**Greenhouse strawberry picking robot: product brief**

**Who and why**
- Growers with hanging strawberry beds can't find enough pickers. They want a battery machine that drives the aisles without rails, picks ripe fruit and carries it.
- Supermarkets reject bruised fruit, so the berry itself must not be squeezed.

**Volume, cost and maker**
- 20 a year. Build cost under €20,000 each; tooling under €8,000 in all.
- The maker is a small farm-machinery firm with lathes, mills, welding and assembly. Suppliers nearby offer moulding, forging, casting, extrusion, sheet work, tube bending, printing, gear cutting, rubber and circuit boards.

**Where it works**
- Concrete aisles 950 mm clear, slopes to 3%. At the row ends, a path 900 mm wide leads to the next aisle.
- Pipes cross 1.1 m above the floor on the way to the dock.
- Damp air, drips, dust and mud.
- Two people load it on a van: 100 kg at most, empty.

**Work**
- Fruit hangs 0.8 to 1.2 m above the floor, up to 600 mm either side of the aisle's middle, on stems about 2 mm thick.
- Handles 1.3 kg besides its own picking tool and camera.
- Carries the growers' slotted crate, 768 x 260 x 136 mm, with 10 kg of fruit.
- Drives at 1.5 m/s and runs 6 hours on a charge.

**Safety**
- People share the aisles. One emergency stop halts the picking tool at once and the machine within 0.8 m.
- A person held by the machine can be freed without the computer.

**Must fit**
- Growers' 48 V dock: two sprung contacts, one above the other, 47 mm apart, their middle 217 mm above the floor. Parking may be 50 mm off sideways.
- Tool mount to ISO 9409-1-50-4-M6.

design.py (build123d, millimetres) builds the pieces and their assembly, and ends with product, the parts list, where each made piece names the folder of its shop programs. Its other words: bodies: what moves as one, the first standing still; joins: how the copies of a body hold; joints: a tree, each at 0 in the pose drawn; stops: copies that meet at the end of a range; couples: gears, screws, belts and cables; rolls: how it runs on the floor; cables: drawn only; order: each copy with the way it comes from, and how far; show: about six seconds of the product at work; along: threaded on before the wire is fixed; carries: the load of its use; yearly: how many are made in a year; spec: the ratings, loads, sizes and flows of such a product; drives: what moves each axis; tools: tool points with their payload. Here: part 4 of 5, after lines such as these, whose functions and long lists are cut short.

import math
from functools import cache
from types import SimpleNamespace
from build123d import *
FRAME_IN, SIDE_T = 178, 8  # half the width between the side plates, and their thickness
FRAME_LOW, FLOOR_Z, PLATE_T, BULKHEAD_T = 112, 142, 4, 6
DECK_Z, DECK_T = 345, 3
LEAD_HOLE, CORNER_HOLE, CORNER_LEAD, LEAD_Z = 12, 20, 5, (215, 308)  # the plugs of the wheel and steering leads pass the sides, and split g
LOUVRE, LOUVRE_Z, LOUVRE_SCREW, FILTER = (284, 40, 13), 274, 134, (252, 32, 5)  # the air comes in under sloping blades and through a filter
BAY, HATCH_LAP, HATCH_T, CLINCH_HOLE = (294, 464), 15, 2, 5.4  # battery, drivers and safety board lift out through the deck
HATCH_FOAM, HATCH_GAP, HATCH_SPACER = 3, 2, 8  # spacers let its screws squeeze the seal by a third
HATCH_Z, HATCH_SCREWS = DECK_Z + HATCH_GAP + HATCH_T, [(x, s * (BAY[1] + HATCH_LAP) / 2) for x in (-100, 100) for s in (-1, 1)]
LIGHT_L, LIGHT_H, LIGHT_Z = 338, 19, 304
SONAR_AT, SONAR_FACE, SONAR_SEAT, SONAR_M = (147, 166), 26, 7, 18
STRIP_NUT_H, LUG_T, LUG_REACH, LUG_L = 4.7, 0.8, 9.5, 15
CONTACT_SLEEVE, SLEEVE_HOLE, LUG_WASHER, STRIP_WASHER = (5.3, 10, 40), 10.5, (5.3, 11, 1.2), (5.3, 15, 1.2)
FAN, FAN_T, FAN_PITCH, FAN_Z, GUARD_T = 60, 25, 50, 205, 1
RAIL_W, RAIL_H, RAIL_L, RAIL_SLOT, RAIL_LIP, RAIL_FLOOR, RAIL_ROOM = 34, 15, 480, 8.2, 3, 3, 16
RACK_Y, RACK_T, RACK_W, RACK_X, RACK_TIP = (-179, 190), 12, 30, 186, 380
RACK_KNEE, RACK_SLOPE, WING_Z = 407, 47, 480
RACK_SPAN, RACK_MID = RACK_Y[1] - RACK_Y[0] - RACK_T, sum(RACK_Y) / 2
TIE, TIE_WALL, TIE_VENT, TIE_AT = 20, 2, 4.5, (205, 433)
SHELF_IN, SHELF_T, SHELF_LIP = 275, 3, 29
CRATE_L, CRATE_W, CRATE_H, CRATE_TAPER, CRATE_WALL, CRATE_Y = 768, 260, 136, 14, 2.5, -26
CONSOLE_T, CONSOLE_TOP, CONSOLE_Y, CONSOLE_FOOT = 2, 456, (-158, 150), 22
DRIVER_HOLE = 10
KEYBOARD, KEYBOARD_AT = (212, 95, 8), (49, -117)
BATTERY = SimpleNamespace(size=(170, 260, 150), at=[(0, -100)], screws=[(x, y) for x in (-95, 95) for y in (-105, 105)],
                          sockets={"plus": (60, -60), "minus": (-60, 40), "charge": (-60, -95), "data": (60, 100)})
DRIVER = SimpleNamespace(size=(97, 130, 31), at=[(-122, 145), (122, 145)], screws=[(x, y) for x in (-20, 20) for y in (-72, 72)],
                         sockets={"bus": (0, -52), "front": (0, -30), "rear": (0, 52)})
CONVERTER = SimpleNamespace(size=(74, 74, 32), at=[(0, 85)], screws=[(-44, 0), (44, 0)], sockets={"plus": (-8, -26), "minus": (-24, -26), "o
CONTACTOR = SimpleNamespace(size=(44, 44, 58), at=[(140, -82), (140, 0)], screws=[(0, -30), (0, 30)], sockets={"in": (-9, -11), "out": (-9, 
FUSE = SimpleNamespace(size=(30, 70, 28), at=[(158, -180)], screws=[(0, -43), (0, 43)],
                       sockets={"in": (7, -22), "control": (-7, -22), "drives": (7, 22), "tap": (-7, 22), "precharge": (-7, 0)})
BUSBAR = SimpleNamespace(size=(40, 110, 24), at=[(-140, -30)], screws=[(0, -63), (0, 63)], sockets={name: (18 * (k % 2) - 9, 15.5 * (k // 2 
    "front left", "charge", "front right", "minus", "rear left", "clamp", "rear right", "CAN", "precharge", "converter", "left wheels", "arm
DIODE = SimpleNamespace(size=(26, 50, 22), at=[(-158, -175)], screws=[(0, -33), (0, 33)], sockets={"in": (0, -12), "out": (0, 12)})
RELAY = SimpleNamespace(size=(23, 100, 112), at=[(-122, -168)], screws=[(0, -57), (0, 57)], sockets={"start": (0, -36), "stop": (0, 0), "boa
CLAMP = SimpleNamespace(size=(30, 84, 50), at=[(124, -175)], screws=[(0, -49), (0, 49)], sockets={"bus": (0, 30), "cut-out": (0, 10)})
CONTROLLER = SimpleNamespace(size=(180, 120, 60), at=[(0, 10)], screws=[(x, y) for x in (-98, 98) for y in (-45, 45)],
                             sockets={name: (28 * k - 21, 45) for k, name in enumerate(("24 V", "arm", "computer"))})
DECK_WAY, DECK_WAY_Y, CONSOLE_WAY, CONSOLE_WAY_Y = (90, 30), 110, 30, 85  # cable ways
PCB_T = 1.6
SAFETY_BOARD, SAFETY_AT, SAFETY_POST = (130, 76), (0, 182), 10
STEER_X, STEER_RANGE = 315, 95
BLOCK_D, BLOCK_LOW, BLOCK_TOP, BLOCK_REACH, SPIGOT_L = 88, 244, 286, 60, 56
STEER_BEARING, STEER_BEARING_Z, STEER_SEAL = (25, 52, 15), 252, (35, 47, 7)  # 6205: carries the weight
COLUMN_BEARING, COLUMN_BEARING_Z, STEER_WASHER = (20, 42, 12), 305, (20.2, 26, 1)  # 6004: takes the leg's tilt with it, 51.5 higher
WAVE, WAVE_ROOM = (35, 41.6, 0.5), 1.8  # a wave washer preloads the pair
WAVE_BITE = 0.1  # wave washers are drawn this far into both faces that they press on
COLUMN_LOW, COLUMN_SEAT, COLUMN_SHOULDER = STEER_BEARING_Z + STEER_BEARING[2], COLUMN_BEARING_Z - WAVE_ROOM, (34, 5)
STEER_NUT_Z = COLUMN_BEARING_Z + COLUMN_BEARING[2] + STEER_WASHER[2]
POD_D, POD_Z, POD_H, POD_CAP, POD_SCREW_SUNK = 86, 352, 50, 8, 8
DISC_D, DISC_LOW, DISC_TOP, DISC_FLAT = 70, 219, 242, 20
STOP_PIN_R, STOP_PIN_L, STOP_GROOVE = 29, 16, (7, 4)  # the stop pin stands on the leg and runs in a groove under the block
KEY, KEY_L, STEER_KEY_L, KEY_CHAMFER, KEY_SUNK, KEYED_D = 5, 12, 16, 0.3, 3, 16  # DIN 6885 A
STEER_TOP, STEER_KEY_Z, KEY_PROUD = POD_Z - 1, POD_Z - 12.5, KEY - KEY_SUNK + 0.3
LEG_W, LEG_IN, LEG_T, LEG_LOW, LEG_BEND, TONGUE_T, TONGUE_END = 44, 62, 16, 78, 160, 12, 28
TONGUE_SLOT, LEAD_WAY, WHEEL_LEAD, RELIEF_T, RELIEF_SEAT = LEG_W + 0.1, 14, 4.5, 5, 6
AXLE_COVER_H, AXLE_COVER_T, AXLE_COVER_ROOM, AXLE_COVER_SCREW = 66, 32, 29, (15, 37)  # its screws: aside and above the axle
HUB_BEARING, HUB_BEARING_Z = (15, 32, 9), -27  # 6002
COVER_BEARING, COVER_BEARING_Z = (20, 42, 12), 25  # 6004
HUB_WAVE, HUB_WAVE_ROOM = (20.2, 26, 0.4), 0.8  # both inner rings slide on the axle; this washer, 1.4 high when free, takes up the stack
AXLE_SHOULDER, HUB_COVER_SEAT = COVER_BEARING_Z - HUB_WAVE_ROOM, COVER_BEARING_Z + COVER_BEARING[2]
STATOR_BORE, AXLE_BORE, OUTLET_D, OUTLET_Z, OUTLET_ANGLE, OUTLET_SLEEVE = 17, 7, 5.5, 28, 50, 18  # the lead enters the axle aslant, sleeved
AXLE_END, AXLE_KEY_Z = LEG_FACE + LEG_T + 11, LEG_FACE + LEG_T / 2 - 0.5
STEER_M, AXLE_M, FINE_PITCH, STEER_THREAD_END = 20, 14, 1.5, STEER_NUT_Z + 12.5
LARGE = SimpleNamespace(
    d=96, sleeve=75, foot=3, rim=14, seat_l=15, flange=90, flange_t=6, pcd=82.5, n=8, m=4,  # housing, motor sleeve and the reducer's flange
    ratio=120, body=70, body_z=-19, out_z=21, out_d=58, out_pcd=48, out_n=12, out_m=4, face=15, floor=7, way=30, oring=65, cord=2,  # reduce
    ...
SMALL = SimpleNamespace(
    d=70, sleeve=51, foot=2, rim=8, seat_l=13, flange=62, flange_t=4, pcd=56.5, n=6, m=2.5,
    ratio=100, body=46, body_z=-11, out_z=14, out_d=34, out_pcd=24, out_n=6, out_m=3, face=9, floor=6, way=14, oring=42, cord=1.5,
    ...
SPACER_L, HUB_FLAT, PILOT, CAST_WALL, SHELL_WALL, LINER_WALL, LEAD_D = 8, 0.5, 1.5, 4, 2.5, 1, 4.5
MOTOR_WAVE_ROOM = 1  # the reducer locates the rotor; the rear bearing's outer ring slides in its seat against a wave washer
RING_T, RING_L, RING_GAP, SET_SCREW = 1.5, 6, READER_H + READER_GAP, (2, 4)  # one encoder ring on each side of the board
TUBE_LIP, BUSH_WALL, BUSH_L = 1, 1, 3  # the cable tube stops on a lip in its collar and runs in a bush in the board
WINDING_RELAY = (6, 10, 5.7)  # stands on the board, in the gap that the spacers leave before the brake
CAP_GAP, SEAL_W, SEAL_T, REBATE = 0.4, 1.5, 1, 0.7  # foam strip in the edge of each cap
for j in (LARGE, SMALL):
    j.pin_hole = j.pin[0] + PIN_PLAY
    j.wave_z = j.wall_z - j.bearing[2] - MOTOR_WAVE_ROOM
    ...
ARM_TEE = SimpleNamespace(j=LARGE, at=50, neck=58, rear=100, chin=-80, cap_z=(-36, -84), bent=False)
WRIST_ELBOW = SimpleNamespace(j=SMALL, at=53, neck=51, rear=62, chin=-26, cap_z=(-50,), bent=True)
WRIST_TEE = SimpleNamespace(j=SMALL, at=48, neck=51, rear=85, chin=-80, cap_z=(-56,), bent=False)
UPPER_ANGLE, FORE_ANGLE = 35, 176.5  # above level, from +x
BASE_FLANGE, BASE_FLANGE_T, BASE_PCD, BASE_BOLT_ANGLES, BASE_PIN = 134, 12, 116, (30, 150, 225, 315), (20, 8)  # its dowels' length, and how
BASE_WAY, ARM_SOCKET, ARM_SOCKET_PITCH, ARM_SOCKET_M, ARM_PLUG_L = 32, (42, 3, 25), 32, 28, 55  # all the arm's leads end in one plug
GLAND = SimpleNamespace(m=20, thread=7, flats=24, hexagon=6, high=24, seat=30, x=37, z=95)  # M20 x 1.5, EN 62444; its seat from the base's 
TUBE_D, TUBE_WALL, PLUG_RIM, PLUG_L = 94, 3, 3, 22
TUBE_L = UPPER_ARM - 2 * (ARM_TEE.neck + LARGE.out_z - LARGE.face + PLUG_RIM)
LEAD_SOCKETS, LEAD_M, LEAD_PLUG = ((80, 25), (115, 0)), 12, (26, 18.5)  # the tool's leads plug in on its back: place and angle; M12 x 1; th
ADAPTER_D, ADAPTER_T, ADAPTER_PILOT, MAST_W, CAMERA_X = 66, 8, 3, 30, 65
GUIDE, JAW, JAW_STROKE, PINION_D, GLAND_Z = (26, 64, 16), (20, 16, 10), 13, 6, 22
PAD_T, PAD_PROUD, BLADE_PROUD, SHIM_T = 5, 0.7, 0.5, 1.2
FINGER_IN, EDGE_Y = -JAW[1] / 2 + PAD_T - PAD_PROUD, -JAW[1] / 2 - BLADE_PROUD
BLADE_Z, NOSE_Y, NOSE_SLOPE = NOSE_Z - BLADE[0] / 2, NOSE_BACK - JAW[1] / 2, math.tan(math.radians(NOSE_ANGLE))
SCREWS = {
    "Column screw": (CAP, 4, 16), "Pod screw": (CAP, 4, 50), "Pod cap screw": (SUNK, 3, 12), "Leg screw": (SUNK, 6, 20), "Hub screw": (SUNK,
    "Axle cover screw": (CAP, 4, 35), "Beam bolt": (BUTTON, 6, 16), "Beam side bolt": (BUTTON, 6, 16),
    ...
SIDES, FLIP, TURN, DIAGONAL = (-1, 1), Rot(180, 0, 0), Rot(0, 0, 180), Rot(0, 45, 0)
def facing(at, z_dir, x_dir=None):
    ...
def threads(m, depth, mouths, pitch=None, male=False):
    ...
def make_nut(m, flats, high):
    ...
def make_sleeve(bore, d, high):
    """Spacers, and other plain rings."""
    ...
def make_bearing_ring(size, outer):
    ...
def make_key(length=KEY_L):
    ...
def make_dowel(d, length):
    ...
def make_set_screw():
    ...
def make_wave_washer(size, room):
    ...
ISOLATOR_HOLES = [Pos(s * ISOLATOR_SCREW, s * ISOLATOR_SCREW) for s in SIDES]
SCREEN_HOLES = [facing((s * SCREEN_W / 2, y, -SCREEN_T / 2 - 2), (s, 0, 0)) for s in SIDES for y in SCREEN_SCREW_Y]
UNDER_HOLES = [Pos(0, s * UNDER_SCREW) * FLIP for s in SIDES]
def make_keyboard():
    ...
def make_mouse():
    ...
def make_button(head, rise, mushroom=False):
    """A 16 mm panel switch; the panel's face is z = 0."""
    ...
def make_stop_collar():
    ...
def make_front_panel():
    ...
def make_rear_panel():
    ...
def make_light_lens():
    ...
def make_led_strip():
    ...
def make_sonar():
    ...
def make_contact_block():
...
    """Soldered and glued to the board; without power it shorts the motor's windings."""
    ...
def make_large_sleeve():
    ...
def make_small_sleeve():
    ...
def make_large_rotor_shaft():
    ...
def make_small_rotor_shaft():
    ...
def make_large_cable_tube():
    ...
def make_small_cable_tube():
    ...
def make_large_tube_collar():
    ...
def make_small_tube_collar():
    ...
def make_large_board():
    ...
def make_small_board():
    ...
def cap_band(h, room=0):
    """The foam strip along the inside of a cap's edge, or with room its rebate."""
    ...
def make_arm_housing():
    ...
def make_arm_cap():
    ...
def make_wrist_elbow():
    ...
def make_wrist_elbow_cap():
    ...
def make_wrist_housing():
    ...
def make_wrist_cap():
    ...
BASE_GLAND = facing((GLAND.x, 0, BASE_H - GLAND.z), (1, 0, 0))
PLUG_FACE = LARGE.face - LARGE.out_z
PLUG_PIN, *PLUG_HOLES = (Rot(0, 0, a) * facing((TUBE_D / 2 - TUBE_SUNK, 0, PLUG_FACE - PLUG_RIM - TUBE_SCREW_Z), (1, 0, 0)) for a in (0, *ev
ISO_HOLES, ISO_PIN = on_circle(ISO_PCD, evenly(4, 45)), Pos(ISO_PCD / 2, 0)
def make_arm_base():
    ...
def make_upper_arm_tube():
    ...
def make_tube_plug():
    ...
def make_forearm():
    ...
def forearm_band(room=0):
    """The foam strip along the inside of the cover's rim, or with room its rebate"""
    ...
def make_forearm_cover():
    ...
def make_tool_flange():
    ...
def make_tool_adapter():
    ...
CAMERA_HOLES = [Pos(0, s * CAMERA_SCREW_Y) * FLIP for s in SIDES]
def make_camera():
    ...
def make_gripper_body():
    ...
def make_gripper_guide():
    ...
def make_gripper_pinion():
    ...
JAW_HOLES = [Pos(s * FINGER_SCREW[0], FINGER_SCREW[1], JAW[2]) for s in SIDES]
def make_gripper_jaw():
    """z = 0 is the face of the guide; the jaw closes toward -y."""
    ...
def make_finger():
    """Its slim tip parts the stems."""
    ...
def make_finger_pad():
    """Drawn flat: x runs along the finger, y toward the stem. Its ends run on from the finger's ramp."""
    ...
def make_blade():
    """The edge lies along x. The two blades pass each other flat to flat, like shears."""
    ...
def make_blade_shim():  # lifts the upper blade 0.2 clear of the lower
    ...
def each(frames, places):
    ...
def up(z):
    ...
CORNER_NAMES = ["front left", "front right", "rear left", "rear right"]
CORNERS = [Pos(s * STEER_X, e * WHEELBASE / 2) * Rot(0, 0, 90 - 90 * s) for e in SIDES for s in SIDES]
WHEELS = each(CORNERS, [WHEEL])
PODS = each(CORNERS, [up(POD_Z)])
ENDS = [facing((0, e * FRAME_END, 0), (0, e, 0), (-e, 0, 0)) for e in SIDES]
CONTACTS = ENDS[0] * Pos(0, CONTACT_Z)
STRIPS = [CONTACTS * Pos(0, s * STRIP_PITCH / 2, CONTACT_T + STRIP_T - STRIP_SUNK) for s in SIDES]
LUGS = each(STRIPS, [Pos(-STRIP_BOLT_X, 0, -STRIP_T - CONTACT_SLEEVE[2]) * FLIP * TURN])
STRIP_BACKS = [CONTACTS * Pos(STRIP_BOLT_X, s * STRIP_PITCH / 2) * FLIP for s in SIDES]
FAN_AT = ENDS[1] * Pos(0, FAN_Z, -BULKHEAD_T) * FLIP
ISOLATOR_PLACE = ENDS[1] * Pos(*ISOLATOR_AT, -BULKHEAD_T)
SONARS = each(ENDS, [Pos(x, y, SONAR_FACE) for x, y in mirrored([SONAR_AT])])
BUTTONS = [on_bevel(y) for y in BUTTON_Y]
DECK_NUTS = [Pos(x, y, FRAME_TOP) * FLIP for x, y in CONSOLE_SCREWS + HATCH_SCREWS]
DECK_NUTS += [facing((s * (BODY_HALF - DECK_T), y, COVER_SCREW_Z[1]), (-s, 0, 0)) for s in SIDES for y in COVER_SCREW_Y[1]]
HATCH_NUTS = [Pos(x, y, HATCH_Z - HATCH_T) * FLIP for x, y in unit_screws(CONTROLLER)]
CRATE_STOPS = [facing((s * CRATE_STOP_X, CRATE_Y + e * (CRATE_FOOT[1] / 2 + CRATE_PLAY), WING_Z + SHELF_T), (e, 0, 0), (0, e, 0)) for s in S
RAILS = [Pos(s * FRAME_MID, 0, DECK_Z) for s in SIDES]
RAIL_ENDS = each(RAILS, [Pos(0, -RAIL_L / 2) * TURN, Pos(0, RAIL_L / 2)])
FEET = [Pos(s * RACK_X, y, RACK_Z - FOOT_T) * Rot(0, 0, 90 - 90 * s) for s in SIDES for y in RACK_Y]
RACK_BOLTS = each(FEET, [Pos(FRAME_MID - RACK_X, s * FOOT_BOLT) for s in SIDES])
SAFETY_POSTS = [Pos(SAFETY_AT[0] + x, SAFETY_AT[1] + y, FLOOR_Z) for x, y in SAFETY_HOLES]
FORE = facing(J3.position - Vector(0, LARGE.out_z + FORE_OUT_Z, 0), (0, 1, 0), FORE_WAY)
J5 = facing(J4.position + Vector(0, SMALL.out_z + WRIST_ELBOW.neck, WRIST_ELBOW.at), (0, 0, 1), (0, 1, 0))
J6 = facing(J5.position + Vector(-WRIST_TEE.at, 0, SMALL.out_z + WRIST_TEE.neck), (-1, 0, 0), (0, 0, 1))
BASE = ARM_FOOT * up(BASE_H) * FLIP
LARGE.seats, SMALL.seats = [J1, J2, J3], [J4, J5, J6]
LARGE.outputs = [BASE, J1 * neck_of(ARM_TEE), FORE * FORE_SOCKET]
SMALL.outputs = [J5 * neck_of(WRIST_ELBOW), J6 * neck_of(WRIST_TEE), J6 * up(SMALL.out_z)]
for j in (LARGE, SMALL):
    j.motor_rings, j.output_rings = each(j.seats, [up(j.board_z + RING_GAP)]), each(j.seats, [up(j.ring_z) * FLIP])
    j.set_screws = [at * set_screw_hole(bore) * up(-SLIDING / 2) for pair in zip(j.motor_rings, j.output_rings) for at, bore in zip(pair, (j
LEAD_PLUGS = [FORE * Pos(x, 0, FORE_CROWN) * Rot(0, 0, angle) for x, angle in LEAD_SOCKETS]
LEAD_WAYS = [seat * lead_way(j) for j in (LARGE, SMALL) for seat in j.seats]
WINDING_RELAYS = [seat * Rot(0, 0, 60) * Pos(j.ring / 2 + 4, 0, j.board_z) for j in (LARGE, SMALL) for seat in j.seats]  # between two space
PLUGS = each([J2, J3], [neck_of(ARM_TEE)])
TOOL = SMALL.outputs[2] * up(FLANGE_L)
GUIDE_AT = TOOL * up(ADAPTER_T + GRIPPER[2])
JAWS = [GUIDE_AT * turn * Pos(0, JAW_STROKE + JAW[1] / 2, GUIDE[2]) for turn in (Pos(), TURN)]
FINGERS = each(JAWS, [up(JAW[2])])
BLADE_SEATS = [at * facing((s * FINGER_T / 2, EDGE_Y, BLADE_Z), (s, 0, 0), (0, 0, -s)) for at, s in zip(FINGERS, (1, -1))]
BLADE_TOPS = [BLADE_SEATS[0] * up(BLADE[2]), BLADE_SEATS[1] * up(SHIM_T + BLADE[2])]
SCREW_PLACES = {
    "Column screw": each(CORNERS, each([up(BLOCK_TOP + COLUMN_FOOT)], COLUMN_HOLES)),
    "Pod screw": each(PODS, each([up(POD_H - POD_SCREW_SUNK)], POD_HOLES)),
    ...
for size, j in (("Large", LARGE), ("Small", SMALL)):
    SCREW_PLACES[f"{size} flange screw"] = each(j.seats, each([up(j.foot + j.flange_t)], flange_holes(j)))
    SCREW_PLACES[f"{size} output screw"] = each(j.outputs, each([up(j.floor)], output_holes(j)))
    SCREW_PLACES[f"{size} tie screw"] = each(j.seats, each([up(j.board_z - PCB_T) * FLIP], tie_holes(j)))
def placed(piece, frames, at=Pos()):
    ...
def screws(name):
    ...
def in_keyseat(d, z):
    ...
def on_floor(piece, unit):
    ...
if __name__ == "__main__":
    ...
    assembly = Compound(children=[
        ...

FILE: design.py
        Pos(*KEYBOARD_AT, CONSOLE_TOP) * make_keyboard(),  # Keyboard-1
        PODS[1] * Pos(-6, 0, POD_H + POD_CAP) * Rot(0, 0, -15) * make_mouse(),  # Mouse-1
        BUTTONS[0] * up(1) * make_button(30, 27, True),  # Stop button-1
        BUTTONS[0] * make_stop_collar(),  # Stop collar-1
        BUTTONS[1] * make_button(24, 16),  # Start button-1
        BUTTONS[2] * make_button(18, 7),  # Key switch-1
        BUTTONS[3] * make_button(14, 5),  # Release button-1
        *placed(make_sleeve(16, 20, 4), BUTTONS, up(-DECK_T - 4)),  # Button nut
        ENDS[0] * DIAGONAL.inverse() * make_front_panel(),  # Front panel-1
        ENDS[1] * DIAGONAL.inverse() * make_rear_panel(),  # Rear panel-1
        *placed(make_light_lens(), ENDS, Pos(0, LIGHT_Z)),  # Light lens
        *placed(make_led_strip(), ENDS, Pos(0, LIGHT_Z)),  # LED strip
        *placed(make_sonar(), SONARS),  # Sonar
        *placed(make_nut(SONAR_M, 24, 5), SONARS, up(-SONAR_SEAT - 5)),  # Sonar nut
        CONTACTS * make_contact_block(),  # Contact block-1
        *placed(make_contact_strip(), STRIPS),  # Contact strip
        *placed(make_sleeve(*STRIP_WASHER), STRIP_BACKS),  # Strip washer
        *placed(make_nut(5, 8, STRIP_NUT_H), STRIP_BACKS, up(STRIP_WASHER[2])),  # Strip nut
        *placed(make_sleeve(*CONTACT_SLEEVE), LUGS, FLIP),  # Contact sleeve
        *placed(make_strip_lug(), LUGS),  # Strip lug
        *placed(make_sleeve(*LUG_WASHER), LUGS, up(LUG_T)),  # Lug washer
        *placed(make_nut(5, 8, STRIP_NUT_H), LUGS, up(LUG_T + LUG_WASHER[2])),  # Lug nut
        FAN_AT * make_fan(),  # Fan-1
        FAN_AT * up(FAN_T + GUARD_T) * make_fan_guard(),  # Fan guard-1
        *on_floor(make_battery(), BATTERY),  # Battery
        *on_floor(eared_box(DRIVER, 9), DRIVER),  # Wheel driver
        *on_floor(eared_box(CONVERTER, 8), CONVERTER),  # Converter
        *on_floor(eared_box(CONTACTOR), CONTACTOR),  # Contactor
        *on_floor(eared_box(FUSE), FUSE),  # Main fuse
        *on_floor(eared_box(BUSBAR), BUSBAR),  # Bus block
        *on_floor(eared_box(DIODE, 3), DIODE),  # Charge diode
        *on_floor(eared_box(RELAY), RELAY),  # Safety relay
        *on_floor(eared_box(CLAMP, 3), CLAMP),  # Braking clamp
        ISOLATOR_PLACE * make_main_switch(),  # Main switch-1
        Pos(*CONTROLLER.at[0], HATCH_Z) * eared_box(CONTROLLER, 14),  # Arm controller-1
        Pos(*SAFETY_AT, FLOOR_Z + SAFETY_POST) * make_safety_board(),  # Safety board-1
        *placed(make_sleeve(3.2, 6, SAFETY_POST), SAFETY_POSTS),  # Safety board spacer
        *placed(make_deck_rail(), RAILS),  # Deck rail
        *placed(make_rail_end(), RAIL_ENDS),  # Rail end
        *placed(make_slot_nut(), RACK_BOLTS, up(-RAIL_LIP)),  # Slot nut
        *placed(make_rack_foot(), FEET),  # Rack foot
        *[facing((0, y, 0), (0, -s, 0), (s, 0, 0)) * make_rack_bracket() for s in SIDES for y in RACK_Y],  # Rack bracket
        *[Pos(s * TIE_AT[0], RACK_MID, TIE_AT[1]) * Rot(0, s * (90 - RACK_SLOPE), 0) * make_rack_tie() for s in SIDES],  # Rack tie
        Pos(0, RACK_MID, WING_Z) * make_left_shelf(),  # Left shelf-1
        Pos(0, RACK_MID, WING_Z) * make_right_shelf(),  # Right shelf-1
        *placed(make_crate_stop(), CRATE_STOPS),  # Crate stop
        Pos(0, CRATE_Y, WING_Z + SHELF_T) * make_crate(),  # Crate-1

        *placed(make_corner_block(), CORNERS),  # Corner block
        *placed(make_shaft_seal(), CORNERS, up(BLOCK_LOW + 0.5)),  # Steering seal
        *placed(make_bearing_ring(STEER_BEARING, True), CORNERS, up(STEER_BEARING_Z)),  # Steering bearing outer
        *placed(make_bearing_ring(STEER_BEARING, False), CORNERS, up(STEER_BEARING_Z)),  # Steering bearing inner
        *placed(make_wave_washer(WAVE, WAVE_ROOM), CORNERS, up(COLUMN_SEAT - WAVE_BITE)),  # Wave washer
        *placed(make_bearing_ring(COLUMN_BEARING, True), CORNERS, up(COLUMN_BEARING_Z)),  # Column bearing outer
        *placed(make_bearing_ring(COLUMN_BEARING, False), CORNERS, up(COLUMN_BEARING_Z)),  # Column bearing inner
        *placed(make_steering_shaft(), CORNERS),  # Steering shaft
        *placed(make_sleeve(*STEER_WASHER), CORNERS, up(STEER_NUT_Z - STEER_WASHER[2])),  # Steering washer
        *placed(make_nut(STEER_M, 30, 10), CORNERS, up(STEER_NUT_Z)),  # Steering nut
        *placed(make_dowel(6, STOP_PIN_L), CORNERS, Pos(STOP_PIN_R, 0, DISC_LOW + TONGUE_T)),  # Stop pin
        *placed(make_key(STEER_KEY_L), CORNERS, in_keyseat(KEYED_D, STEER_KEY_Z)),  # Steering key
        *placed(make_column(), CORNERS),  # Column
        *placed(make_steering_case(), PODS),  # Steering actuator
        *placed(make_steering_output(), PODS),  # Steering output
        *placed(make_pod_cap(), PODS),  # Pod cap
        *placed(make_leg(), CORNERS),  # Leg
        *placed(make_axle_cover(), CORNERS, LEG_BACK),  # Axle cover
        *placed(make_lead_relief(), CORNERS, LEG_BACK * facing((AXLE_COVER_SCREW[1], 0, 0), (1, 0, 0), (0, 1, 0))),  # Lead relief
        *placed(make_axle(), WHEELS),  # Axle
        *placed(make_sleeve(WHEEL_LEAD + 0.2, OUTLET_D + 0.2, OUTLET_SLEEVE), WHEELS, OUTLET * up(1.5)),  # Axle lead sleeve
        *placed(make_key(), WHEELS, in_keyseat(STATOR_BORE, 0)),  # Stator key
        *placed(make_key(), WHEELS, in_keyseat(KEYED_D, AXLE_KEY_Z)),  # Axle key
        *placed(make_nut(AXLE_M, 21, 7), CORNERS, LEG_BACK),  # Axle nut
        *placed(make_hub_stator(), WHEELS),  # Hub stator
        *placed(make_hub_magnets(), WHEELS),  # Hub magnet ring
        *placed(make_hub_shell(), WHEELS),  # Hub shell
        *placed(make_hub_cover(), WHEELS),  # Hub cover
        *placed(make_bearing_ring(HUB_BEARING, True), WHEELS, up(HUB_BEARING_Z)),  # Hub bearing outer
        *placed(make_bearing_ring(HUB_BEARING, False), WHEELS, up(HUB_BEARING_Z)),  # Hub bearing inner
        *placed(make_bearing_ring(COVER_BEARING, True), WHEELS, up(COVER_BEARING_Z)),  # Cover bearing outer
        *placed(make_bearing_ring(COVER_BEARING, False), WHEELS, up(COVER_BEARING_Z)),  # Cover bearing inner
        *placed(make_wave_washer(HUB_WAVE, HUB_WAVE_ROOM), WHEELS, up(AXLE_SHOULDER - WAVE_BITE)),  # Hub wave washer
        *placed(make_tyre(), [at * turn for at, turn in zip(WHEELS, [Pos(), FLIP] * 2)]),  # Tyre

        BASE * make_arm_base(),  # Arm base-1
        BASE * BASE_GLAND * make_base_gland(),  # Base gland-1
        *placed(make_arm_housing(), LARGE.seats),  # Arm housing
        *placed(make_arm_cap(), LARGE.seats),  # Arm cap
        *placed(cap_band(ARM_TEE), LARGE.seats),  # Arm cap seal
        *placed(make_tube_plug(), PLUGS),  # Tube plug
        *placed(make_dowel(*LARGE.pin), PLUGS, output_pin(LARGE) * up(-LARGE.pin[1] / 2)),  # Plug pin
        *placed(make_dowel(*LARGE.pin), PLUGS, PLUG_PIN * up(-LARGE.pin[1])),  # Tube pin
        PLUGS[0] * up(PLUG_FACE - PLUG_RIM - TUBE_L) * make_upper_arm_tube(),  # Upper arm tube-1
        FORE * make_forearm(),  # Forearm-1
        FORE * DIAGONAL.inverse() * make_forearm_cover(),  # Forearm cover-1
        FORE * forearm_band(),  # Forearm seal-1
        *placed(make_lead_socket(), LEAD_PLUGS),  # Lead socket
        *placed(make_lead_plug(), LEAD_PLUGS),  # Lead plug
        J5 * make_wrist_elbow(),  # Wrist elbow-1
        J5 * make_wrist_elbow_cap(),  # Wrist elbow cap-1
        J5 * cap_band(WRIST_ELBOW),  # Wrist elbow seal-1
        J6 * make_wrist_housing(),  # Wrist housing-1
        J6 * make_wrist_cap(),  # Wrist cap-1
        J6 * cap_band(WRIST_TEE),  # Wrist cap seal-1
        SMALL.outputs[2] * make_tool_flange(),  # Tool flange-1
        TOOL * ISO_PIN * up(-6) * make_dowel(6, 12),  # Tool pin-1
        TOOL * make_tool_adapter(),  # Tool adapter-1
        TOOL * Pos(CAMERA_X, 0, ADAPTER_T) * make_camera(),  # Camera-1
        TOOL * up(ADAPTER_T) * make_gripper_body(),  # Gripper body-1
        GUIDE_AT * make_gripper_guide(),  # Gripper guide-1
        GUIDE_AT * make_gripper_pinion(),  # Gripper pinion-1
        *placed(make_gripper_jaw(), JAWS),  # Gripper jaw
        *placed(make_finger(), FINGERS),  # Finger
        *placed(make_finger_pad(), FINGERS, facing((0, FINGER_IN, BLADE_Z), (1, 0, 0), (0, 0, 1))),  # Finger pad
        *placed(make_blade(), [BLADE_TOPS[0] * FLIP * TURN, BLADE_SEATS[1] * up(SHIM_T)]),  # Blade
        BLADE_SEATS[1] * make_blade_shim(),  # Blade shim-1

        *placed(make_sleeve(LEAD_D - 1, LEAD_D + 0.2, 6), LEAD_WAYS, up(-6.2)),  # Motor lead sleeve
        *placed(make_winding_relay(), WINDING_RELAYS),  # Winding relay
        *placed(reducer_housing(LARGE), LARGE.seats),  # Large reducer
        *placed(reducer_output(LARGE), LARGE.outputs),  # Large reducer output
        *placed(reducer_input(LARGE), LARGE.seats),  # Large reducer input
        *placed(o_ring(LARGE), LARGE.seats, up(LARGE.out_z - 2.5 - 0.675 * LARGE.cord)),  # Large seal
        *placed(make_large_sleeve(), LARGE.seats),  # Large sleeve
        *placed(motor_stator(LARGE), LARGE.seats, up(LARGE.motor_z)),  # Large stator
        *placed(motor_rotor(LARGE), LARGE.seats, up(LARGE.motor_z)),  # Large rotor
        *placed(make_large_rotor_shaft(), LARGE.seats),  # Large rotor shaft
        *placed(make_bearing_ring(LARGE.bearing, True), LARGE.seats, up(LARGE.wall_z - LARGE.bearing[2])),  # Large bearing outer
        *placed(make_bearing_ring(LARGE.bearing, False), LARGE.seats, up(LARGE.wall_z - LARGE.bearing[2])),  # Large bearing inner
        *placed(make_wave_washer(LARGE.wave, MOTOR_WAVE_ROOM), LARGE.seats, up(LARGE.wave_z - WAVE_BITE)),  # Large wave washer
        *placed(brake_body(LARGE), LARGE.seats, up(LARGE.rear_z)),  # Large brake
        *placed(brake_disc(LARGE), LARGE.seats, up(LARGE.rear_z)),  # Large brake disc
        *placed(motor_ring(LARGE), LARGE.motor_rings),  # Large motor ring
        *placed(output_ring(LARGE), LARGE.output_rings),  # Large output ring
        *placed(make_set_screw(), LARGE.set_screws),  # Large set screw
        *placed(tube_bush(LARGE), LARGE.seats, up(LARGE.board_z - (PCB_T + BUSH_L) / 2)),  # Large tube bush
        *placed(make_dowel(*LARGE.pin), LARGE.seats, seat_pin(LARGE) * up(LARGE.foot - 0.2 - LARGE.pin[1])),  # Large seat pin
        *placed(make_dowel(*LARGE.pin), LARGE.outputs, output_pin(LARGE) * up(-LARGE.pin[1] / 2)),  # Large output pin
        *placed(make_large_cable_tube(), LARGE.outputs),  # Large cable tube
        *placed(make_large_tube_collar(), LARGE.outputs),  # Large tube collar
        *placed(make_sleeve(LARGE.tie_m + 0.2, 2 * LARGE.tie_m, SPACER_L), each(LARGE.seats, tie_holes(LARGE)), up(LARGE.board_z)),  # Large spacer
        *placed(make_large_board(), LARGE.seats, up(LARGE.board_z) * FLIP),  # Large board

        *placed(reducer_housing(SMALL), SMALL.seats),  # Small reducer
        *placed(reducer_output(SMALL), SMALL.outputs),  # Small reducer output
        *placed(reducer_input(SMALL), SMALL.seats),  # Small reducer input
        *placed(o_ring(SMALL), SMALL.seats, up(SMALL.out_z - 2.5 - 0.675 * SMALL.cord)),  # Small seal
        *placed(make_small_sleeve(), SMALL.seats),  # Small sleeve
        *placed(motor_stator(SMALL), SMALL.seats, up(SMALL.motor_z)),  # Small stator
        *placed(motor_rotor(SMALL), SMALL.seats, up(SMALL.motor_z)),  # Small rotor
        *placed(make_small_rotor_shaft(), SMALL.seats),  # Small rotor shaft
        *placed(make_bearing_ring(SMALL.bearing, True), SMALL.seats, up(SMALL.wall_z - SMALL.bearing[2])),  # Small bearing outer
        *placed(make_bearing_ring(SMALL.bearing, False), SMALL.seats, up(SMALL.wall_z - SMALL.bearing[2])),  # Small bearing inner
        *placed(make_wave_washer(SMALL.wave, MOTOR_WAVE_ROOM), SMALL.seats, up(SMALL.wave_z - WAVE_BITE)),  # Small wave washer
        *placed(brake_body(SMALL), SMALL.seats, up(SMALL.rear_z)),  # Small brake
        *placed(brake_disc(SMALL), SMALL.seats, up(SMALL.rear_z)),  # Small brake disc
        *placed(motor_ring(SMALL), SMALL.motor_rings),  # Small motor ring
        *placed(output_ring(SMALL), SMALL.output_rings),  # Small output ring
        *placed(make_set_screw(), SMALL.set_screws),  # Small set screw
        *placed(tube_bush(SMALL), SMALL.seats, up(SMALL.board_z - (PCB_T + BUSH_L) / 2)),  # Small tube bush
        *placed(make_dowel(*SMALL.pin), SMALL.seats, seat_pin(SMALL) * up(SMALL.foot - 0.2 - SMALL.pin[1])),  # Small seat pin
        *placed(make_dowel(*SMALL.pin), SMALL.outputs, output_pin(SMALL) * up(-SMALL.pin[1] / 2)),  # Small output pin
        *placed(make_small_cable_tube(), SMALL.outputs),  # Small cable tube
        *placed(make_small_tube_collar(), SMALL.outputs),  # Small tube collar
        *placed(make_sleeve(SMALL.tie_m + 0.2, 2 * SMALL.tie_m, SPACER_L), each(SMALL.seats, tie_holes(SMALL)), up(SMALL.board_z)),  # Small spacer
        *placed(make_small_board(), SMALL.seats, up(SMALL.board_z) * FLIP),  # Small board

        *screws("Column screw"),  # Column screw
        *screws("Pod screw"),  # Pod screw
        *screws("Pod cap screw"),  # Pod cap screw
        *screws("Leg screw"),  # Leg screw
        *screws("Hub screw"),  # Hub screw
        *screws("Axle cover screw"),  # Axle cover screw
        *screws("Beam bolt"),  # Beam bolt
        *screws("Beam side bolt"),  # Beam side bolt
        *screws("Deck screw"),  # Deck screw
        *screws("Hatch screw"),  # Hatch screw
        *screws("Side cover screw"),  # Side cover screw
        *screws("Louvre screw"),  # Louvre screw
        *screws("Bay end screw"),  # Bay end screw
        *screws("Rail screw"),  # Rail screw
        *screws("Foot screw"),  # Foot screw
        *screws("Rack bolt"),  # Rack bolt
        *screws("Panel screw"),  # Panel screw
        *screws("Panel top screw"),  # Panel top screw
        *screws("Block screw"),  # Block screw
        *screws("Strip screw"),  # Strip screw
        *screws("Contact screw"),  # Contact screw
        *screws("Fan screw"),  # Fan screw
        *screws("Floor screw"),  # Floor screw
        *screws("Battery screw"),  # Battery screw
        *screws("Controller screw"),  # Controller screw
        *screws("Console screw"),  # Console screw
        *screws("Screen screw"),  # Screen screw
        *screws("Computer screw"),  # Computer screw
        *screws("Safety board screw"),  # Safety board screw
        *screws("Main switch screw"),  # Main switch screw
        *screws("Arm socket screw"),  # Arm socket screw
        *screws("Base bolt"),  # Base bolt
        *screws("Plug screw"),  # Plug screw
        *screws("Large flange screw"),  # Large flange screw
        *screws("Large output screw"),  # Large output screw
        *screws("Large tie screw"),  # Large tie screw
        *screws("Tube screw"),  # Tube screw
        *screws("Small flange screw"),  # Small flange screw
        *screws("Small output screw"),  # Small output screw
        *screws("Small tie screw"),  # Small tie screw
        *screws("Arm cap screw"),  # Arm cap screw
        *screws("Wrist cap screw"),  # Wrist cap screw
        *screws("Forearm cover screw"),  # Forearm cover screw
        *screws("Adapter screw"),  # Adapter screw
        *screws("Gripper screw"),  # Gripper screw
        *screws("Camera screw"),  # Camera screw
        *screws("Finger screw"),  # Finger screw
        *screws("Blade screw"),  # Blade screw
    ])


# ---------------------------------------------------------------- pieces
BAR, SHEET, CASTING, NYLON = "aluminium 6061-T6", "aluminium 5052-H32", "aluminium A356", "PA12"
SILVER, PALE, RACK_GREY, WHITE, BLUE, BLACK, HUB_GREY = "#c9c7c2 paint", "#cdd0d4 paint", "#9b9d98 paint", "#e4e2e0 paint", "#4f95c8 paint", "#34363d paint", "#9fa9b3 paint"


def made(material, finish, *names):
    return {name: {"folder": name.lower().replace(" ", "_"), "material": material, "finish": finish} for name in names}


def bought(what, material, finish, grams, **more):
    return {"bought": what, "material": material, "finish": finish, "grams": grams, **more}


def bearing(name, number):
    return {f"{name} {ring}": {"bought": f"BEARING {number}"} for ring in ("outer", "inner")}


def wave_washer(number, size, newtons):
    bore, d, t = size
    return bought(f"wave spring washer for bearing {number}, {d} x {bore} x {t}, {newtons} N", "spring steel", "blackened steel", round(0.0062 * (d * d - bore * bore) * t, 1), flexible=True)


def dowel(d, length):
    return {"bought": f"ISO2338 {d}x{length}"}


def joint_pieces(size, j, reducer, motor, brake, number, grams):
    case_g, output_g, input_g, motor_g, brake_g = grams
    return {
        f"{size} reducer": bought(reducer, "alloy steel", "grey steel", case_g),
        f"{size} reducer output": bought(reducer, "bearing steel", "bright steel", output_g, threads=threads(j.out_m, 2.5 * j.out_m, output_holes(j))),
        f"{size} reducer input": bought(reducer, "alloy steel", "bright steel", input_g),
        f"{size} seal": {"bought": f"ORING {j.oring}x{j.cord}", "material": "rubber NBR"},
        f"{size} stator": bought(motor, "copper on laminated silicon steel", "copper", 0.72 * motor_g),
        f"{size} rotor": bought(motor, "steel ring with neodymium magnets", "nickel", 0.28 * motor_g),
        **bearing(f"{size} bearing", number), f"{size} wave washer": wave_washer(number, j.wave, j.preload),
        f"{size} brake": bought(brake, "mild steel S235", "zinc steel", 0.88 * brake_g),
        f"{size} brake disc": bought(brake, "steel hub with linings", "blackened steel", 0.12 * brake_g),
        **{f"{size} {name} ring": bought(f"multipole nonius magnet ring {j.ring} on a hub, bore {bore}, for absolute encoders", "mild steel S235", "blackened steel", 0.55 * j.ring,
                                         threads=threads(*SET_SCREW, [set_screw_hole(bore)])) for name, bore in (("motor", j.ring_seat), ("output", j.tube))},
        f"{size} set screw": {"bought": "ISO4026 M{}x{}".format(*SET_SCREW)},
        f"{size} tube bush": bought(f"sintered bronze plain bush {j.tube} x {j.tube + 2 * BUSH_WALL} x {BUSH_L}", "bronze", "bronze", 0.07 * j.tube),
        f"{size} seat pin": dowel(*j.pin), f"{size} output pin": dowel(*j.pin),
        f"{size} spacer": bought(f"aluminium round spacer M{j.tie_m} x {SPACER_L}, plain", BAR, "aluminium", 0.4),
        **made("steel C45", "blackened steel", f"{size} rotor shaft"), **made("stainless steel 304", "stainless steel", f"{size} cable tube", f"{size} tube collar"), **made("FR4", "green", f"{size} board")}


STEERING = "steering servo actuator 86 x 50, 48 V 100 W, 36 to 1 planetary gearbox, 15 N m, absolute encoder and CAN driver"
HUB_MOTOR = "outer-rotor frameless motor 118 x 24, 48 V 200 W, 6 N m, Hall sensors"
GRIPPER_UNIT = "parallel gripper actuator with servo motor, gearbox and rack, 24 V 12 W, 26 stroke, 15 to 50 N at each jaw"

MONITOR = "open-frame touch monitor 310 x 172, 24 V 12 W"
STOP = "latching mushroom emergency stop switch for a 16 mm hole, 2 NC, 24 V 3 A"
GROMMET_SIZES = {"Grommet": (CORNER_HOLE, SIDE_T, 5), "Bulkhead grommet": (LEAD_HOLE, BULKHEAD_T, 1), "Console grommet": (CONSOLE_WAY, CONSOLE_T, 5), "Hatch grommet": ("{} x {}".format(*DECK_WAY), HATCH_T, 16)}


def button_thread():
    return threads(16, 10, [up(-1)], 1, male=True)


PIECES = {
    **made(BAR, SILVER, "Side plate", "Cross beam", "Head plate"), **made(SHEET, SILVER, "Floor plate", "Front bulkhead", "Rear bulkhead"),
    **made(SHEET, PALE, "Deck", "Hatch", "Console"), **made(SHEET, BLACK, "Side cover"),
    **made(NYLON, BLACK, "Front panel", "Rear panel", "Louvre", "Bay end", "Mirrored bay end"), **made(NYLON, "#9c94f0 plastic", "Light lens"), **made(NYLON, "#2b2d31 paint", "Pod cap", "Rail end"),
    **made("acetal (POM)", "#b9c0c4 plastic", "Contact block"), **made("brass C360", "#dcc7a4 brass", "Contact strip"),
    **made("aluminium 6063-T6", "black anodised aluminium", "Deck rail"), **made(BAR, "black anodised aluminium", "Rack foot"),
    **made(BAR, RACK_GREY, "Rack bracket", "Rack tie"), **made(SHEET, RACK_GREY, "Left shelf", "Right shelf", "Crate stop"),
    **made(BAR, "#c9c7c2 anodised aluminium", "Corner block", "Column", "Leg", "Axle cover", "Tool adapter", "Finger", "Tool flange"),
    **made("steel C45", "nickel", "Steering shaft", "Axle"), **made(BAR, HUB_GREY, "Hub shell", "Hub cover"),
    **made(BAR, WHITE, "Arm base", "Upper arm tube", "Tube plug", "Large sleeve"), **made(BAR, "#35557f anodised aluminium", "Small sleeve"),
    **made(CASTING, WHITE, "Arm housing", "Forearm", "Wrist elbow", "Wrist housing"), **made(NYLON, BLUE, "Arm cap", "Forearm cover", "Wrist cap"), **made(NYLON, WHITE, "Wrist elbow cap"),
    **made("silicone", "grey rubber", "Finger pad", "Lead relief"), **made("foam", "black rubber", "Hatch seal", "Bay end seal"),  # the pads are 30 Shore A
    **made("stainless steel 420", "bright steel", "Blade"), **made("stainless steel 304", "stainless steel", "Blade shim"),
    **made("FR4", "green", "Safety board"),

    **joint_pieces("Large", LARGE, f"strain wave reducer, high-torque hollow unit 20, {LARGE.ratio} to 1, 64 N m average load, 113 N m peak, with crossed roller output bearing",
                   "frameless torque motor 60 x 16, bore 33, 48 V 6 A, 0.78 N m", "thin spring-applied brake 1 N m, 48 V 6 W, bore 23, 72 x 15", 6805, (590, 270, 90, 300, 270)),
    **joint_pieces("Small", SMALL, f"strain wave reducer, flat hollow unit 14, {SMALL.ratio} to 1, 7.8 N m, with crossed roller output bearing",
                   "frameless torque motor 40 x 8, bore 17, 48 V 1 A, 0.1 N m", "thin spring-applied brake 0.2 N m, 48 V 3 W, bore 14, 49 x 12", 6802, (200, 70, 12, 75, 100)),
    "Winding relay": bought("low board relay {1} x {0} x {2}, 2 changeover contacts 5 A, coil 24 V 0.2 W".format(*WINDING_RELAY), "PA6", "white plastic", 0.8),
    "Gripper body": bought(GRIPPER_UNIT, BAR, "#8d9296 paint", 300), "Gripper guide": bought(GRIPPER_UNIT, "alloy steel", "blackened steel", 90),
    "Gripper pinion": bought(GRIPPER_UNIT, "alloy steel", "bright steel", 2.5), "Gripper jaw": bought(GRIPPER_UNIT, "alloy steel", "blackened steel", 30, threads=threads(3, 7, JAW_HOLES)),
    "Camera": bought("stereo depth camera 90 x 25 x 25, USB 5 V 3 W", BAR, "#9a9c9f paint", 72, threads=threads(3, 6, CAMERA_HOLES)),
    "Tool pin": dowel(6, 12), "Stop pin": dowel(6, STOP_PIN_L), "Base pin": dowel(6, BASE_PIN[0]), "Plug pin": dowel(*LARGE.pin), "Tube pin": dowel(*LARGE.pin),
    **{name: bought(f"self-adhesive closed-cell EPDM foam strip {SEAL_W} x {SEAL_T}", "foam", "black rubber", 0.1) for name in ("Arm cap seal", "Forearm seal", "Wrist elbow seal", "Wrist cap seal")},
    "Arm socket": bought("sealed hybrid flange socket M28 with gasket, keyed: 2 x 30 A 60 V, 6 signal contacts and USB", BAR, "nickel", 60, threads=threads(ARM_SOCKET_M, 11, [up(15)], 1, male=True)),
    "Arm plug": bought("sealed hybrid cable plug M28, keyed: 2 x 30 A 60 V, 6 signal contacts and USB", BAR, "nickel", 70, threads=threads(ARM_SOCKET_M, 10, [up(15)], 1)),
    "Base gland": bought(f"brass cable gland M{GLAND.m} x {FINE_PITCH}, cable 7 to 13 mm, IP68", "brass C360", "nickel", 45, threads=threads(GLAND.m, GLAND.thread, [Pos()], FINE_PITCH, male=True)),
    "Lead socket": bought("sealed panel socket M12, 8 poles, keyed", "brass C360", "nickel", 14, threads=threads(LEAD_M, LEAD_M, [Pos()], 1, male=True) + threads(LEAD_M, 9, [up(LEAD_M)], 1, male=True)),
    "Lead plug": bought("sealed angled plug M12, 8 poles, keyed", "TPE", "black plastic", 10, threads=threads(LEAD_M, 8, [up(LEAD_M)], 1)),

    "Steering actuator": bought(STEERING, BAR, "#2b2d31 paint", 760, threads=threads(3, 7, POD_CAP_HOLES)), "Steering output": bought(STEERING, "alloy steel", "bright steel", 190),
    "Steering seal": bought("rotary shaft seal 35 x 47 x 7, type AS, nbr", "rubber", "black rubber", 13), **bearing("Steering bearing", 6205), **bearing("Column bearing", 6004),
    "Wave washer": wave_washer(6004, WAVE, 75), "Hub wave washer": wave_washer(6004, HUB_WAVE, 80),
    "Steering washer": bought("shim ring DIN988 20 x 26 x 1", "steel DC01", "bright steel", 1.7),
    "Steering nut": {"bought": f"ISO4035 M{STEER_M}x{FINE_PITCH}"}, "Axle nut": {"bought": f"ISO4035 M{AXLE_M}x{FINE_PITCH}"},
    **{name: bought(f"parallel key DIN6885 A {KEY} x {KEY} x {length}, steel C45", "steel C45", "bright steel", 0.18 * length)
       for name, length in (("Steering key", STEER_KEY_L), ("Stator key", KEY_L), ("Axle key", KEY_L))},
    "Hub stator": bought(HUB_MOTOR, "copper on laminated silicon steel", "copper", 1050), "Hub magnet ring": bought(HUB_MOTOR, "steel ring with neodymium magnets", "nickel", 360),
    **bearing("Hub bearing", 6002), **bearing("Cover bearing", 6004), "Tyre": bought("solid honeycomb scooter tyre 200 x 50", "rubber NR", "#3a3a3c rubber", 620),

    **{name: bought(f"snap-in split rubber cable bush, {hole} mm hole, {wall} mm wall", "rubber", "black rubber", grams) for name, (hole, wall, grams) in GROMMET_SIZES.items()},
    "Blanking plug": bought(f"snap-in rubber blanking plug, {DRIVER_HOLE} mm hole, {CONSOLE_T} mm wall", "rubber", "black rubber", 0.7),
    "Hatch spacer": bought(f"aluminium round spacer M4 x {HATCH_GAP}, plain, outside {HATCH_SPACER}", BAR, "aluminium", 0.2),
    "Clinch nut": {"bought": "CLINCH M4"}, "Louvre nut": {"bought": "CLINCH M4"},
    "Filter mat": bought("washable air filter mat, open-cell foam of 45 ppi, {} x {} x {}".format(*FILTER), "foam", "black rubber", 1.2),
    "Screen": bought(MONITOR, "steel DC01", "#2f3138 paint", 900, threads=threads(3, 8, SCREEN_HOLES)), "Screen glass": bought(MONITOR, "glass", "#77808b plastic", 160),
    "Computer": bought("fanless vision computer 158 x 110, 24 V 30 W", BAR, "#8e2620 anodised aluminium", 650, threads=threads(3, 8, UNDER_HOLES)),
    "Router": bought("industrial wireless router, 24 V 4 W", BAR, "aluminium", 160, threads=threads(3, 8, UNDER_HOLES)),
    "Keyboard": bought("wireless mini keyboard", "ABS", "#b4b4b8 plastic", 170, prop=True), "Mouse": bought("wireless mouse", "ABS", "#55565c plastic", 75, prop=True),
    "Stop button": bought(STOP, "PA6", "red plastic", 16, threads=button_thread()), "Stop collar": bought("guard collar for a 16 mm stop button", "PA6", "yellow plastic", 4),
    "Start button": bought("push button 16 mm, 1 NO, 24 V", "PA6", "#1f8a5a plastic", 12, threads=button_thread()),
    "Key switch": bought("key selector switch 16 mm, 48 V 5 A", "PA6", "black plastic", 20, threads=button_thread()),
    "Release button": bought("sealed flush push button 16 mm, momentary, 1 NO, 60 V 2 A", "PA6", "black plastic", 12, threads=button_thread()),
    "Button nut": bought("round panel nut M16x1, 20 wide", "PA6", "grey plastic", 1.5, threads=threads(16, 4, [up(4)], 1)),
    "LED strip": bought("sealed LED strip 330 x 10, 24 V 3 W", "PVC", "white plastic", 12),
    "Sonar": bought("ultrasonic range sensor M18, 24 V 0.5 W", "ABS", "#4a4048 plastic", 20, threads=threads(SONAR_M, 19, [up(-1)], 1, male=True)),
    "Sonar nut": bought("panel nut M18x1, 24 across flats", "PA6", "black plastic", 2, threads=threads(SONAR_M, 5, [up(5)], 1)), "Strip nut": {"bought": "ISO4032 M5"},
    "Strip lug": bought("crimp ring terminal M5, 4 mm2, right-angled, with insulating sleeve", "copper", "yellow plastic", 2), "Lug nut": {"bought": "ISO4032 M5"},
    "Contact sleeve": bought("brass round spacer M5 x {2}, plain, outside {1}".format(*CONTACT_SLEEVE), "brass C360", "brass", 19),
    "Lug washer": bought("conical spring washer DIN6796 M5, drawn as tightened", "stainless spring steel 301", "stainless steel", 0.7),
    "Strip washer": bought("large plain washer ISO7093 M5", "stainless steel 304", "stainless steel", 1.5),
    "Fan": bought("axial fan 60 x 60 x 25, 24 V 2 W, 38 m3/h", "PBT-GF30", "black plastic", 55),
    "Fan guard": bought("slotted finger guard 60 x 60", "stainless steel 304", "stainless steel", 16),
    "Axle lead sleeve": bought(f"silicone cable sleeving for a {OUTLET_D} mm hole, {OUTLET_SLEEVE} long", "silicone", "black rubber", 0.16), "Motor lead sleeve": bought(f"silicone cable sleeving for a {LEAD_D} mm hole, 6 long", "silicone", "black rubber", 0.05),
    "Battery": bought("lithium iron phosphate pack 48 V 20 Ah, 15 cells, 40 A, with protection board and thermistor", "steel DC01", "#24508c paint", 9500),
    "Wheel driver": bought("dual hub motor servo driver, 48 V 2 x 15 A, CAN, shorts the windings when its supply drops", BAR, "black anodised aluminium", 430),
    "Converter": bought("DC converter 48 V to 24 V, 10 A", BAR, "aluminium", 300), "Contactor": bought("DC contactor 48 V 50 A with mirror contact, coil 24 V 3 W", "PA6-GF30 V0", "black plastic", 190),
    "Main fuse": bought("three-way fuse holder with 40 A, 5 A and 2 A fuses, 58 V", "PA6-GF30 V0", "black plastic", 60),
    "Bus block": bought("covered distribution block for 48 V 100 A and CAN, with 58 V blade fuses: 25 A, 2 x 20 A, 10 A, 4 x 5 A, 2 A", "PA6-GF30 V0", "red plastic", 140),
    "Safety relay": bought("two-channel safety relay, 24 V 2 W, force-guided, with monitored start and feedback loop; 2 instant contacts and 2 delayed by 1 s, 60 V 2 A", "PA6", "yellow plastic", 200),
    "Braking clamp": bought("braking chopper with resistor for a 48 V bus, clamps at 57 V, 25 A peak, 50 W, with thermal cut-out, 1 NC, 90 C", BAR, "black anodised aluminium", 220),
    "Main switch": bought("battery isolator switch with removable key, 60 V 100 A", "PA6-GF30 V0", "red plastic", 130, threads=threads(4, 8, ISOLATOR_HOLES)),
    "Charge diode": bought("blocking diode module 100 V 25 A with 15 A fuse", BAR, "black plastic", 70),
    "Arm controller": bought("embedded arm motion controller, 24 V 15 W, CAN", BAR, "black anodised aluminium", 950),
    "Safety board spacer": bought("aluminium round spacer M3 x 10, plain, outside 6", BAR, "aluminium", 0.6),
    "Slot nut": bought("T-slot nut for profile, slot 8, M5, steel", "mild steel S235", "zinc steel", 8, threads=threads(5, RAIL_LIP + 4, [up(RAIL_LIP - 0.5)])),
    "Crate": bought(f"slotted food crate {CRATE_L} x {CRATE_W} x {CRATE_H}, ribbed base", "PP", "#e9d9da plastic", 1240),
    **{name: {"bought": f"{kind} M{m}x{length}"} for name, (kind, m, length) in SCREWS.items()}}
for name in ("Panel top screw", "Rail screw", "Forearm cover screw"):
    PIECES[name]["finish"] = "blackened steel"
for name in ("Panel screw", "Block screw", "Strip screw", "Deck screw", "Hatch screw"):
    PIECES[name]["finish"] = "zinc steel"
for name in ("Contact screw", "Lug nut"):
    PIECES[name].update(material="brass C260", finish="brass")
PIECES["Plug screw"]["finish"] = WHITE


# ---------------------------------------------------------------- bodies, joins and joints
def nth(name, k=0, per=1):
    """The copies of a piece in the k-th of its sets."""
    return [f"{name}-{k * per + n + 1}" for n in range(per)]


def of(k, *names):
    return [copy for name in names for copy in (nth(name, k) if isinstance(name, str) else nth(name[0], k, name[1]))]


def every(name):
    return nth(name, 0, len(SCREW_PLACES[name]))


def way(frame, direction=(0, 0, 1)):
    return [round(v, 6) for v in (frame * Pos(*direction)).position - frame.position]


def spot(frame, *point):
    return [round(v, 3) for v in (frame * Pos(*point)).position] if point else spot(frame, 0, 0, 0)


def hinge(name, on, moves, frame, turn=1, **more):
    return {"name": name, "type": "hinge", "on": on, "moves": moves, "at": spot(frame), "axis": way(frame, (0, 0, turn)), **more}


BODIES = {"frame": ["Arm base-1", "Base gland-1"], "shoulder": of(0, "Arm housing", "Arm cap", "Arm cap seal", ("Arm cap screw", 4)),
          "upper arm": [*(copy for k in (1, 2) for copy in of(k, "Arm housing", "Arm cap", "Arm cap seal", ("Arm cap screw", 4))),
                        *of(0, "Upper arm tube", ("Tube plug", 2), ("Plug pin", 2), ("Tube pin", 2)), *every("Tube screw"), *every("Plug screw")],
          "forearm": of(0, "Forearm", "Forearm cover", "Forearm seal", ("Lead socket", 2), ("Lead plug", 2)) + every("Forearm cover screw"),
          "wrist 1": of(0, "Wrist elbow", "Wrist elbow cap", "Wrist elbow seal", ("Wrist cap screw", 2)), "wrist 2": of(0, "Wrist housing", "Wrist cap", "Wrist cap seal") + nth("Wrist cap screw", 1, 2),
          "tool": of(0, "Tool flange", "Tool pin", "Tool adapter", "Camera", "Gripper body", "Gripper guide", ("Adapter screw", 4), ("Gripper screw", 4), ("Camera screw", 2)),
          "gripper pinion": ["Gripper pinion-1"],
          **{f"jaw {k + 1}": of(k, "Gripper jaw", "Finger", "Finger pad", "Blade", ("Finger screw", 2), ("Blade screw", 2)) + ["Blade shim-1"] * k for k in range(2)}}
CLINCH_NUTS = nth("Clinch nut", 0, len(DECK_NUTS + HATCH_NUTS))
CAPS = [*(of(k, "Arm cap", "Arm cap seal") for k in range(3)), of(0, "Wrist elbow cap", "Wrist elbow seal"), of(0, "Wrist cap", "Wrist cap seal")]
BAY_WALLS = list(zip(of(0, ("Bay end", 2), ("Mirrored bay end", 2)), nth("Bay end seal", 0, 4)))
SEATS = [*nth("Arm housing", 0, 3), "Forearm-1", "Wrist elbow-1", "Wrist housing-1"]
JOINTS, COUPLES, DRIVES = [], [], []
JOINS = [  # the frame and the rack are TIG welded
    *[[side, other, "weld"] for side in nth("Side plate", 0, 2) for other in of(0, "Floor plate", ("Cross beam", 2), ("Head plate", 2), "Front bulkhead", "Rear bulkhead")],
    *[[end, other, "weld"] for k, end in enumerate(("Front bulkhead-1", "Rear bulkhead-1")) for other in ("Floor plate-1", *nth("Head plate", k))],
    *[[bracket, other, "weld"] for k, shelf in enumerate(("Left shelf", "Right shelf")) for bracket in nth("Rack bracket", k, 2) for other in (f"Rack tie-{k + 1}", f"{shelf}-1")],
    *[[stop, f"{shelf}-1", "weld"] for k, shelf in enumerate(("Left shelf", "Right shelf")) for stop in nth("Crate stop", k, 2)],
    *[[*pair, "glue"] for pair in (*CAPS, *BAY_WALLS, of(0, "Forearm cover", "Forearm seal"), of(0, "Deck", "Hatch seal"))],
    *[[pin, "Head plate-2", "press"] for pin in nth("Base pin", 0, 2)], *[[*of(k, pin, "Tube plug"), "press"] for k in range(2) for pin in ("Plug pin", "Tube pin")],
    *[[nut, "Deck-1" if k < len(DECK_NUTS) else "Hatch-1", "press"] for k, nut in enumerate(CLINCH_NUTS)],
    *[[*pair, "glue"] for k, panel in enumerate(("Front panel-1", "Rear panel-1")) for pair in ((panel, *nth("Light lens", k)), of(k, "Light lens", "LED strip"))],
    *[[plug, "Upper arm tube-1", "glue"] for plug in nth("Tube plug", 0, 2)], ["Tool pin-1", "Tool flange-1", "press"],
    *[[*of(k, "Finger pad", "Finger"), "glue"] for k in range(2)],  # silicone adhesive on a primed face
    ["Crate-1", "Left shelf-1", "rests"], ["Crate-1", "Right shelf-1", "rests"], ["Keyboard-1", "Console-1", "rests"], ["Mouse-1", "Pod cap-2", "rests"]]

for k, corner in enumerate(CORNER_NAMES):
    leg, wheel = f"{corner} leg", f"{corner} wheel"
    BODIES[leg] = of(k, "Steering shaft", "Steering washer", "Steering nut", "Stop pin", "Steering key", "Steering output", "Steering bearing inner", "Column bearing inner", "Leg", ("Leg screw", 4),
                     "Axle cover", "Lead relief", ("Axle cover screw", 2), "Axle", "Axle lead sleeve", "Axle nut", "Axle key", "Stator key", "Hub stator", "Hub bearing inner", "Cover bearing inner", "Hub wave washer")
    BODIES[wheel] = of(k, "Hub shell", "Hub cover", "Hub magnet ring", "Hub bearing outer", "Cover bearing outer", "Tyre", ("Hub screw", 6))
    JOINTS += [hinge(f"{corner} steering", "frame", leg, CORNERS[k] * up(COLUMN_LOW), range=[-STEER_RANGE, STEER_RANGE]), hinge(wheel, leg, wheel, WHEELS[k], SIDES[1 - k % 2])]
    DRIVES += [{"joint": f"{corner} steering", "by": of(k, "Steering actuator", "Steering output"), "rated": 15, "peak": 36, "speed": 180},
               {"joint": wheel, "by": of(k, "Hub stator", "Hub magnet ring"), "rated": 6, "peak": 15, "speed": 860}]
    JOINS += [[*of(k, a, b), how] for a, b, how in (
        ("Steering seal", "Corner block", "press"), ("Stop pin", "Steering shaft", "press"), ("Steering bearing inner", "Steering shaft", "press"),
        ("Hub magnet ring", "Hub shell", "glue"), ("Tyre", "Hub shell", "press"), ("Hub stator", "Axle", "glue"), ("Axle lead sleeve", "Axle", "press"),
        ("Hub bearing outer", "Hub shell", "press"), ("Cover bearing outer", "Hub cover", "press"))]

# name, size, which of that size, the link with the motor, the link on the output, range, rated and peak torque.
# Rated: the motor's torque through a gear of 65 to 70%. Peak: the boards' limits of 8.3 A and 2 A, read both ways in the motor's leads.
# The ranges are each joint's own; the controller narrows them by pose, to clear crate and chassis and to stay within the slack of the tool's leads
# The last board keeps the count of the tool's turns in its flash, and the brake holds the tool while the board is off
AXES = [("base", "Large", 0, "shoulder", "frame", [-175, 175], 60, 90), ("shoulder", "Large", 1, "upper arm", "shoulder", [90 - UPPER_ANGLE - 175, 90 - UPPER_ANGLE + 175], 60, 90),
        ("elbow", "Large", 2, "upper arm", "forearm", [UPPER_ANGLE - FORE_ANGLE - 155, UPPER_ANGLE - FORE_ANGLE + 155], 60, 90),
        ("wrist pitch", "Small", 0, "forearm", "wrist 1", [-175, 175], 7, 14), ("wrist yaw", "Small", 1, "wrist 1", "wrist 2", [-175, 175], 7, 14), ("wrist roll", "Small", 2, "wrist 2", "tool", [-360, 360], 7, 14)]
MOTOR_RPM = 3000
SIZES = {"Large": LARGE, "Small": SMALL}
for n, (name, size, k, housed, driven, span, rated, peak) in enumerate(AXES):
    j, rotor = SIZES[size], f"{name} rotor"

    def parts(*names):
        return of(k, *(f"{size} {p}" if isinstance(p, str) else (f"{size} {p[0]}", p[1]) for p in names))

    BODIES[housed] += parts("reducer", "seal", "sleeve", "stator", "bearing outer", "wave washer", "brake", "board", "tube bush", "seat pin", ("spacer", 3), ("tie screw", 3), ("flange screw", j.n)) + nth("Motor lead sleeve", n) + nth("Winding relay", n)
    BODIES[driven] += parts("reducer output", "output pin", "cable tube", "tube collar", "output ring", ("output screw", j.out_n)) + parts(("set screw", 2))[1:]
    BODIES[rotor] = parts("reducer input", "rotor shaft", "rotor", "bearing inner", "brake disc", "motor ring") + parts(("set screw", 2))[:1]
    on, moves, turn = (driven, housed, -1) if n < 2 else (housed, driven, 1)  # the first two motors ride on the link that they turn
    JOINTS += [hinge(name, on, moves, j.seats[k] * up(j.out_z - 6), turn, range=span), hinge(rotor, housed, rotor, j.seats[k] * up(j.motor_z))]
    COUPLES.append({"follows": rotor, "drive": name, "ratio": -j.ratio, "between": parts("reducer input", "reducer output"), "unit": True})
    DRIVES.append({"joint": name, "by": parts("stator", "rotor"), "rated": rated, "peak": peak, "speed": 6 * MOTOR_RPM / j.ratio, "brake": True})
    JOINS += [[*nth("Motor lead sleeve", n), *parts("sleeve"), "press"], [*parts("seat pin"), SEATS[n], "press"], [*nth("Winding relay", n), *parts("board"), "glue"]] + [[*parts(a, b), how] for a, b, how in (
        ("stator", "sleeve", "glue"), ("rotor shaft", "reducer input", "press"), ("rotor", "rotor shaft", "glue"), ("bearing inner", "rotor shaft", "press"),
        ("cable tube", "tube collar", "glue"), ("tube collar", "reducer output", "glue"), ("tube bush", "board", "glue"), ("output pin", "reducer output", "press"))]

JOINTS += [{"name": name, "type": "slide", "on": "tool", "moves": f"jaw {k + 1}", "at": spot(JAWS[k], 0, 0, -8), "axis": way(JAWS[k], (0, -1, 0)), "range": [0, JAW_STROKE]} for k, name in enumerate(("grip", "second jaw"))]
JOINTS.append(hinge("gripper pinion", "tool", "gripper pinion", GUIDE_AT * up(3), -1))
RACK_FEED = math.pi * PINION_D / 360
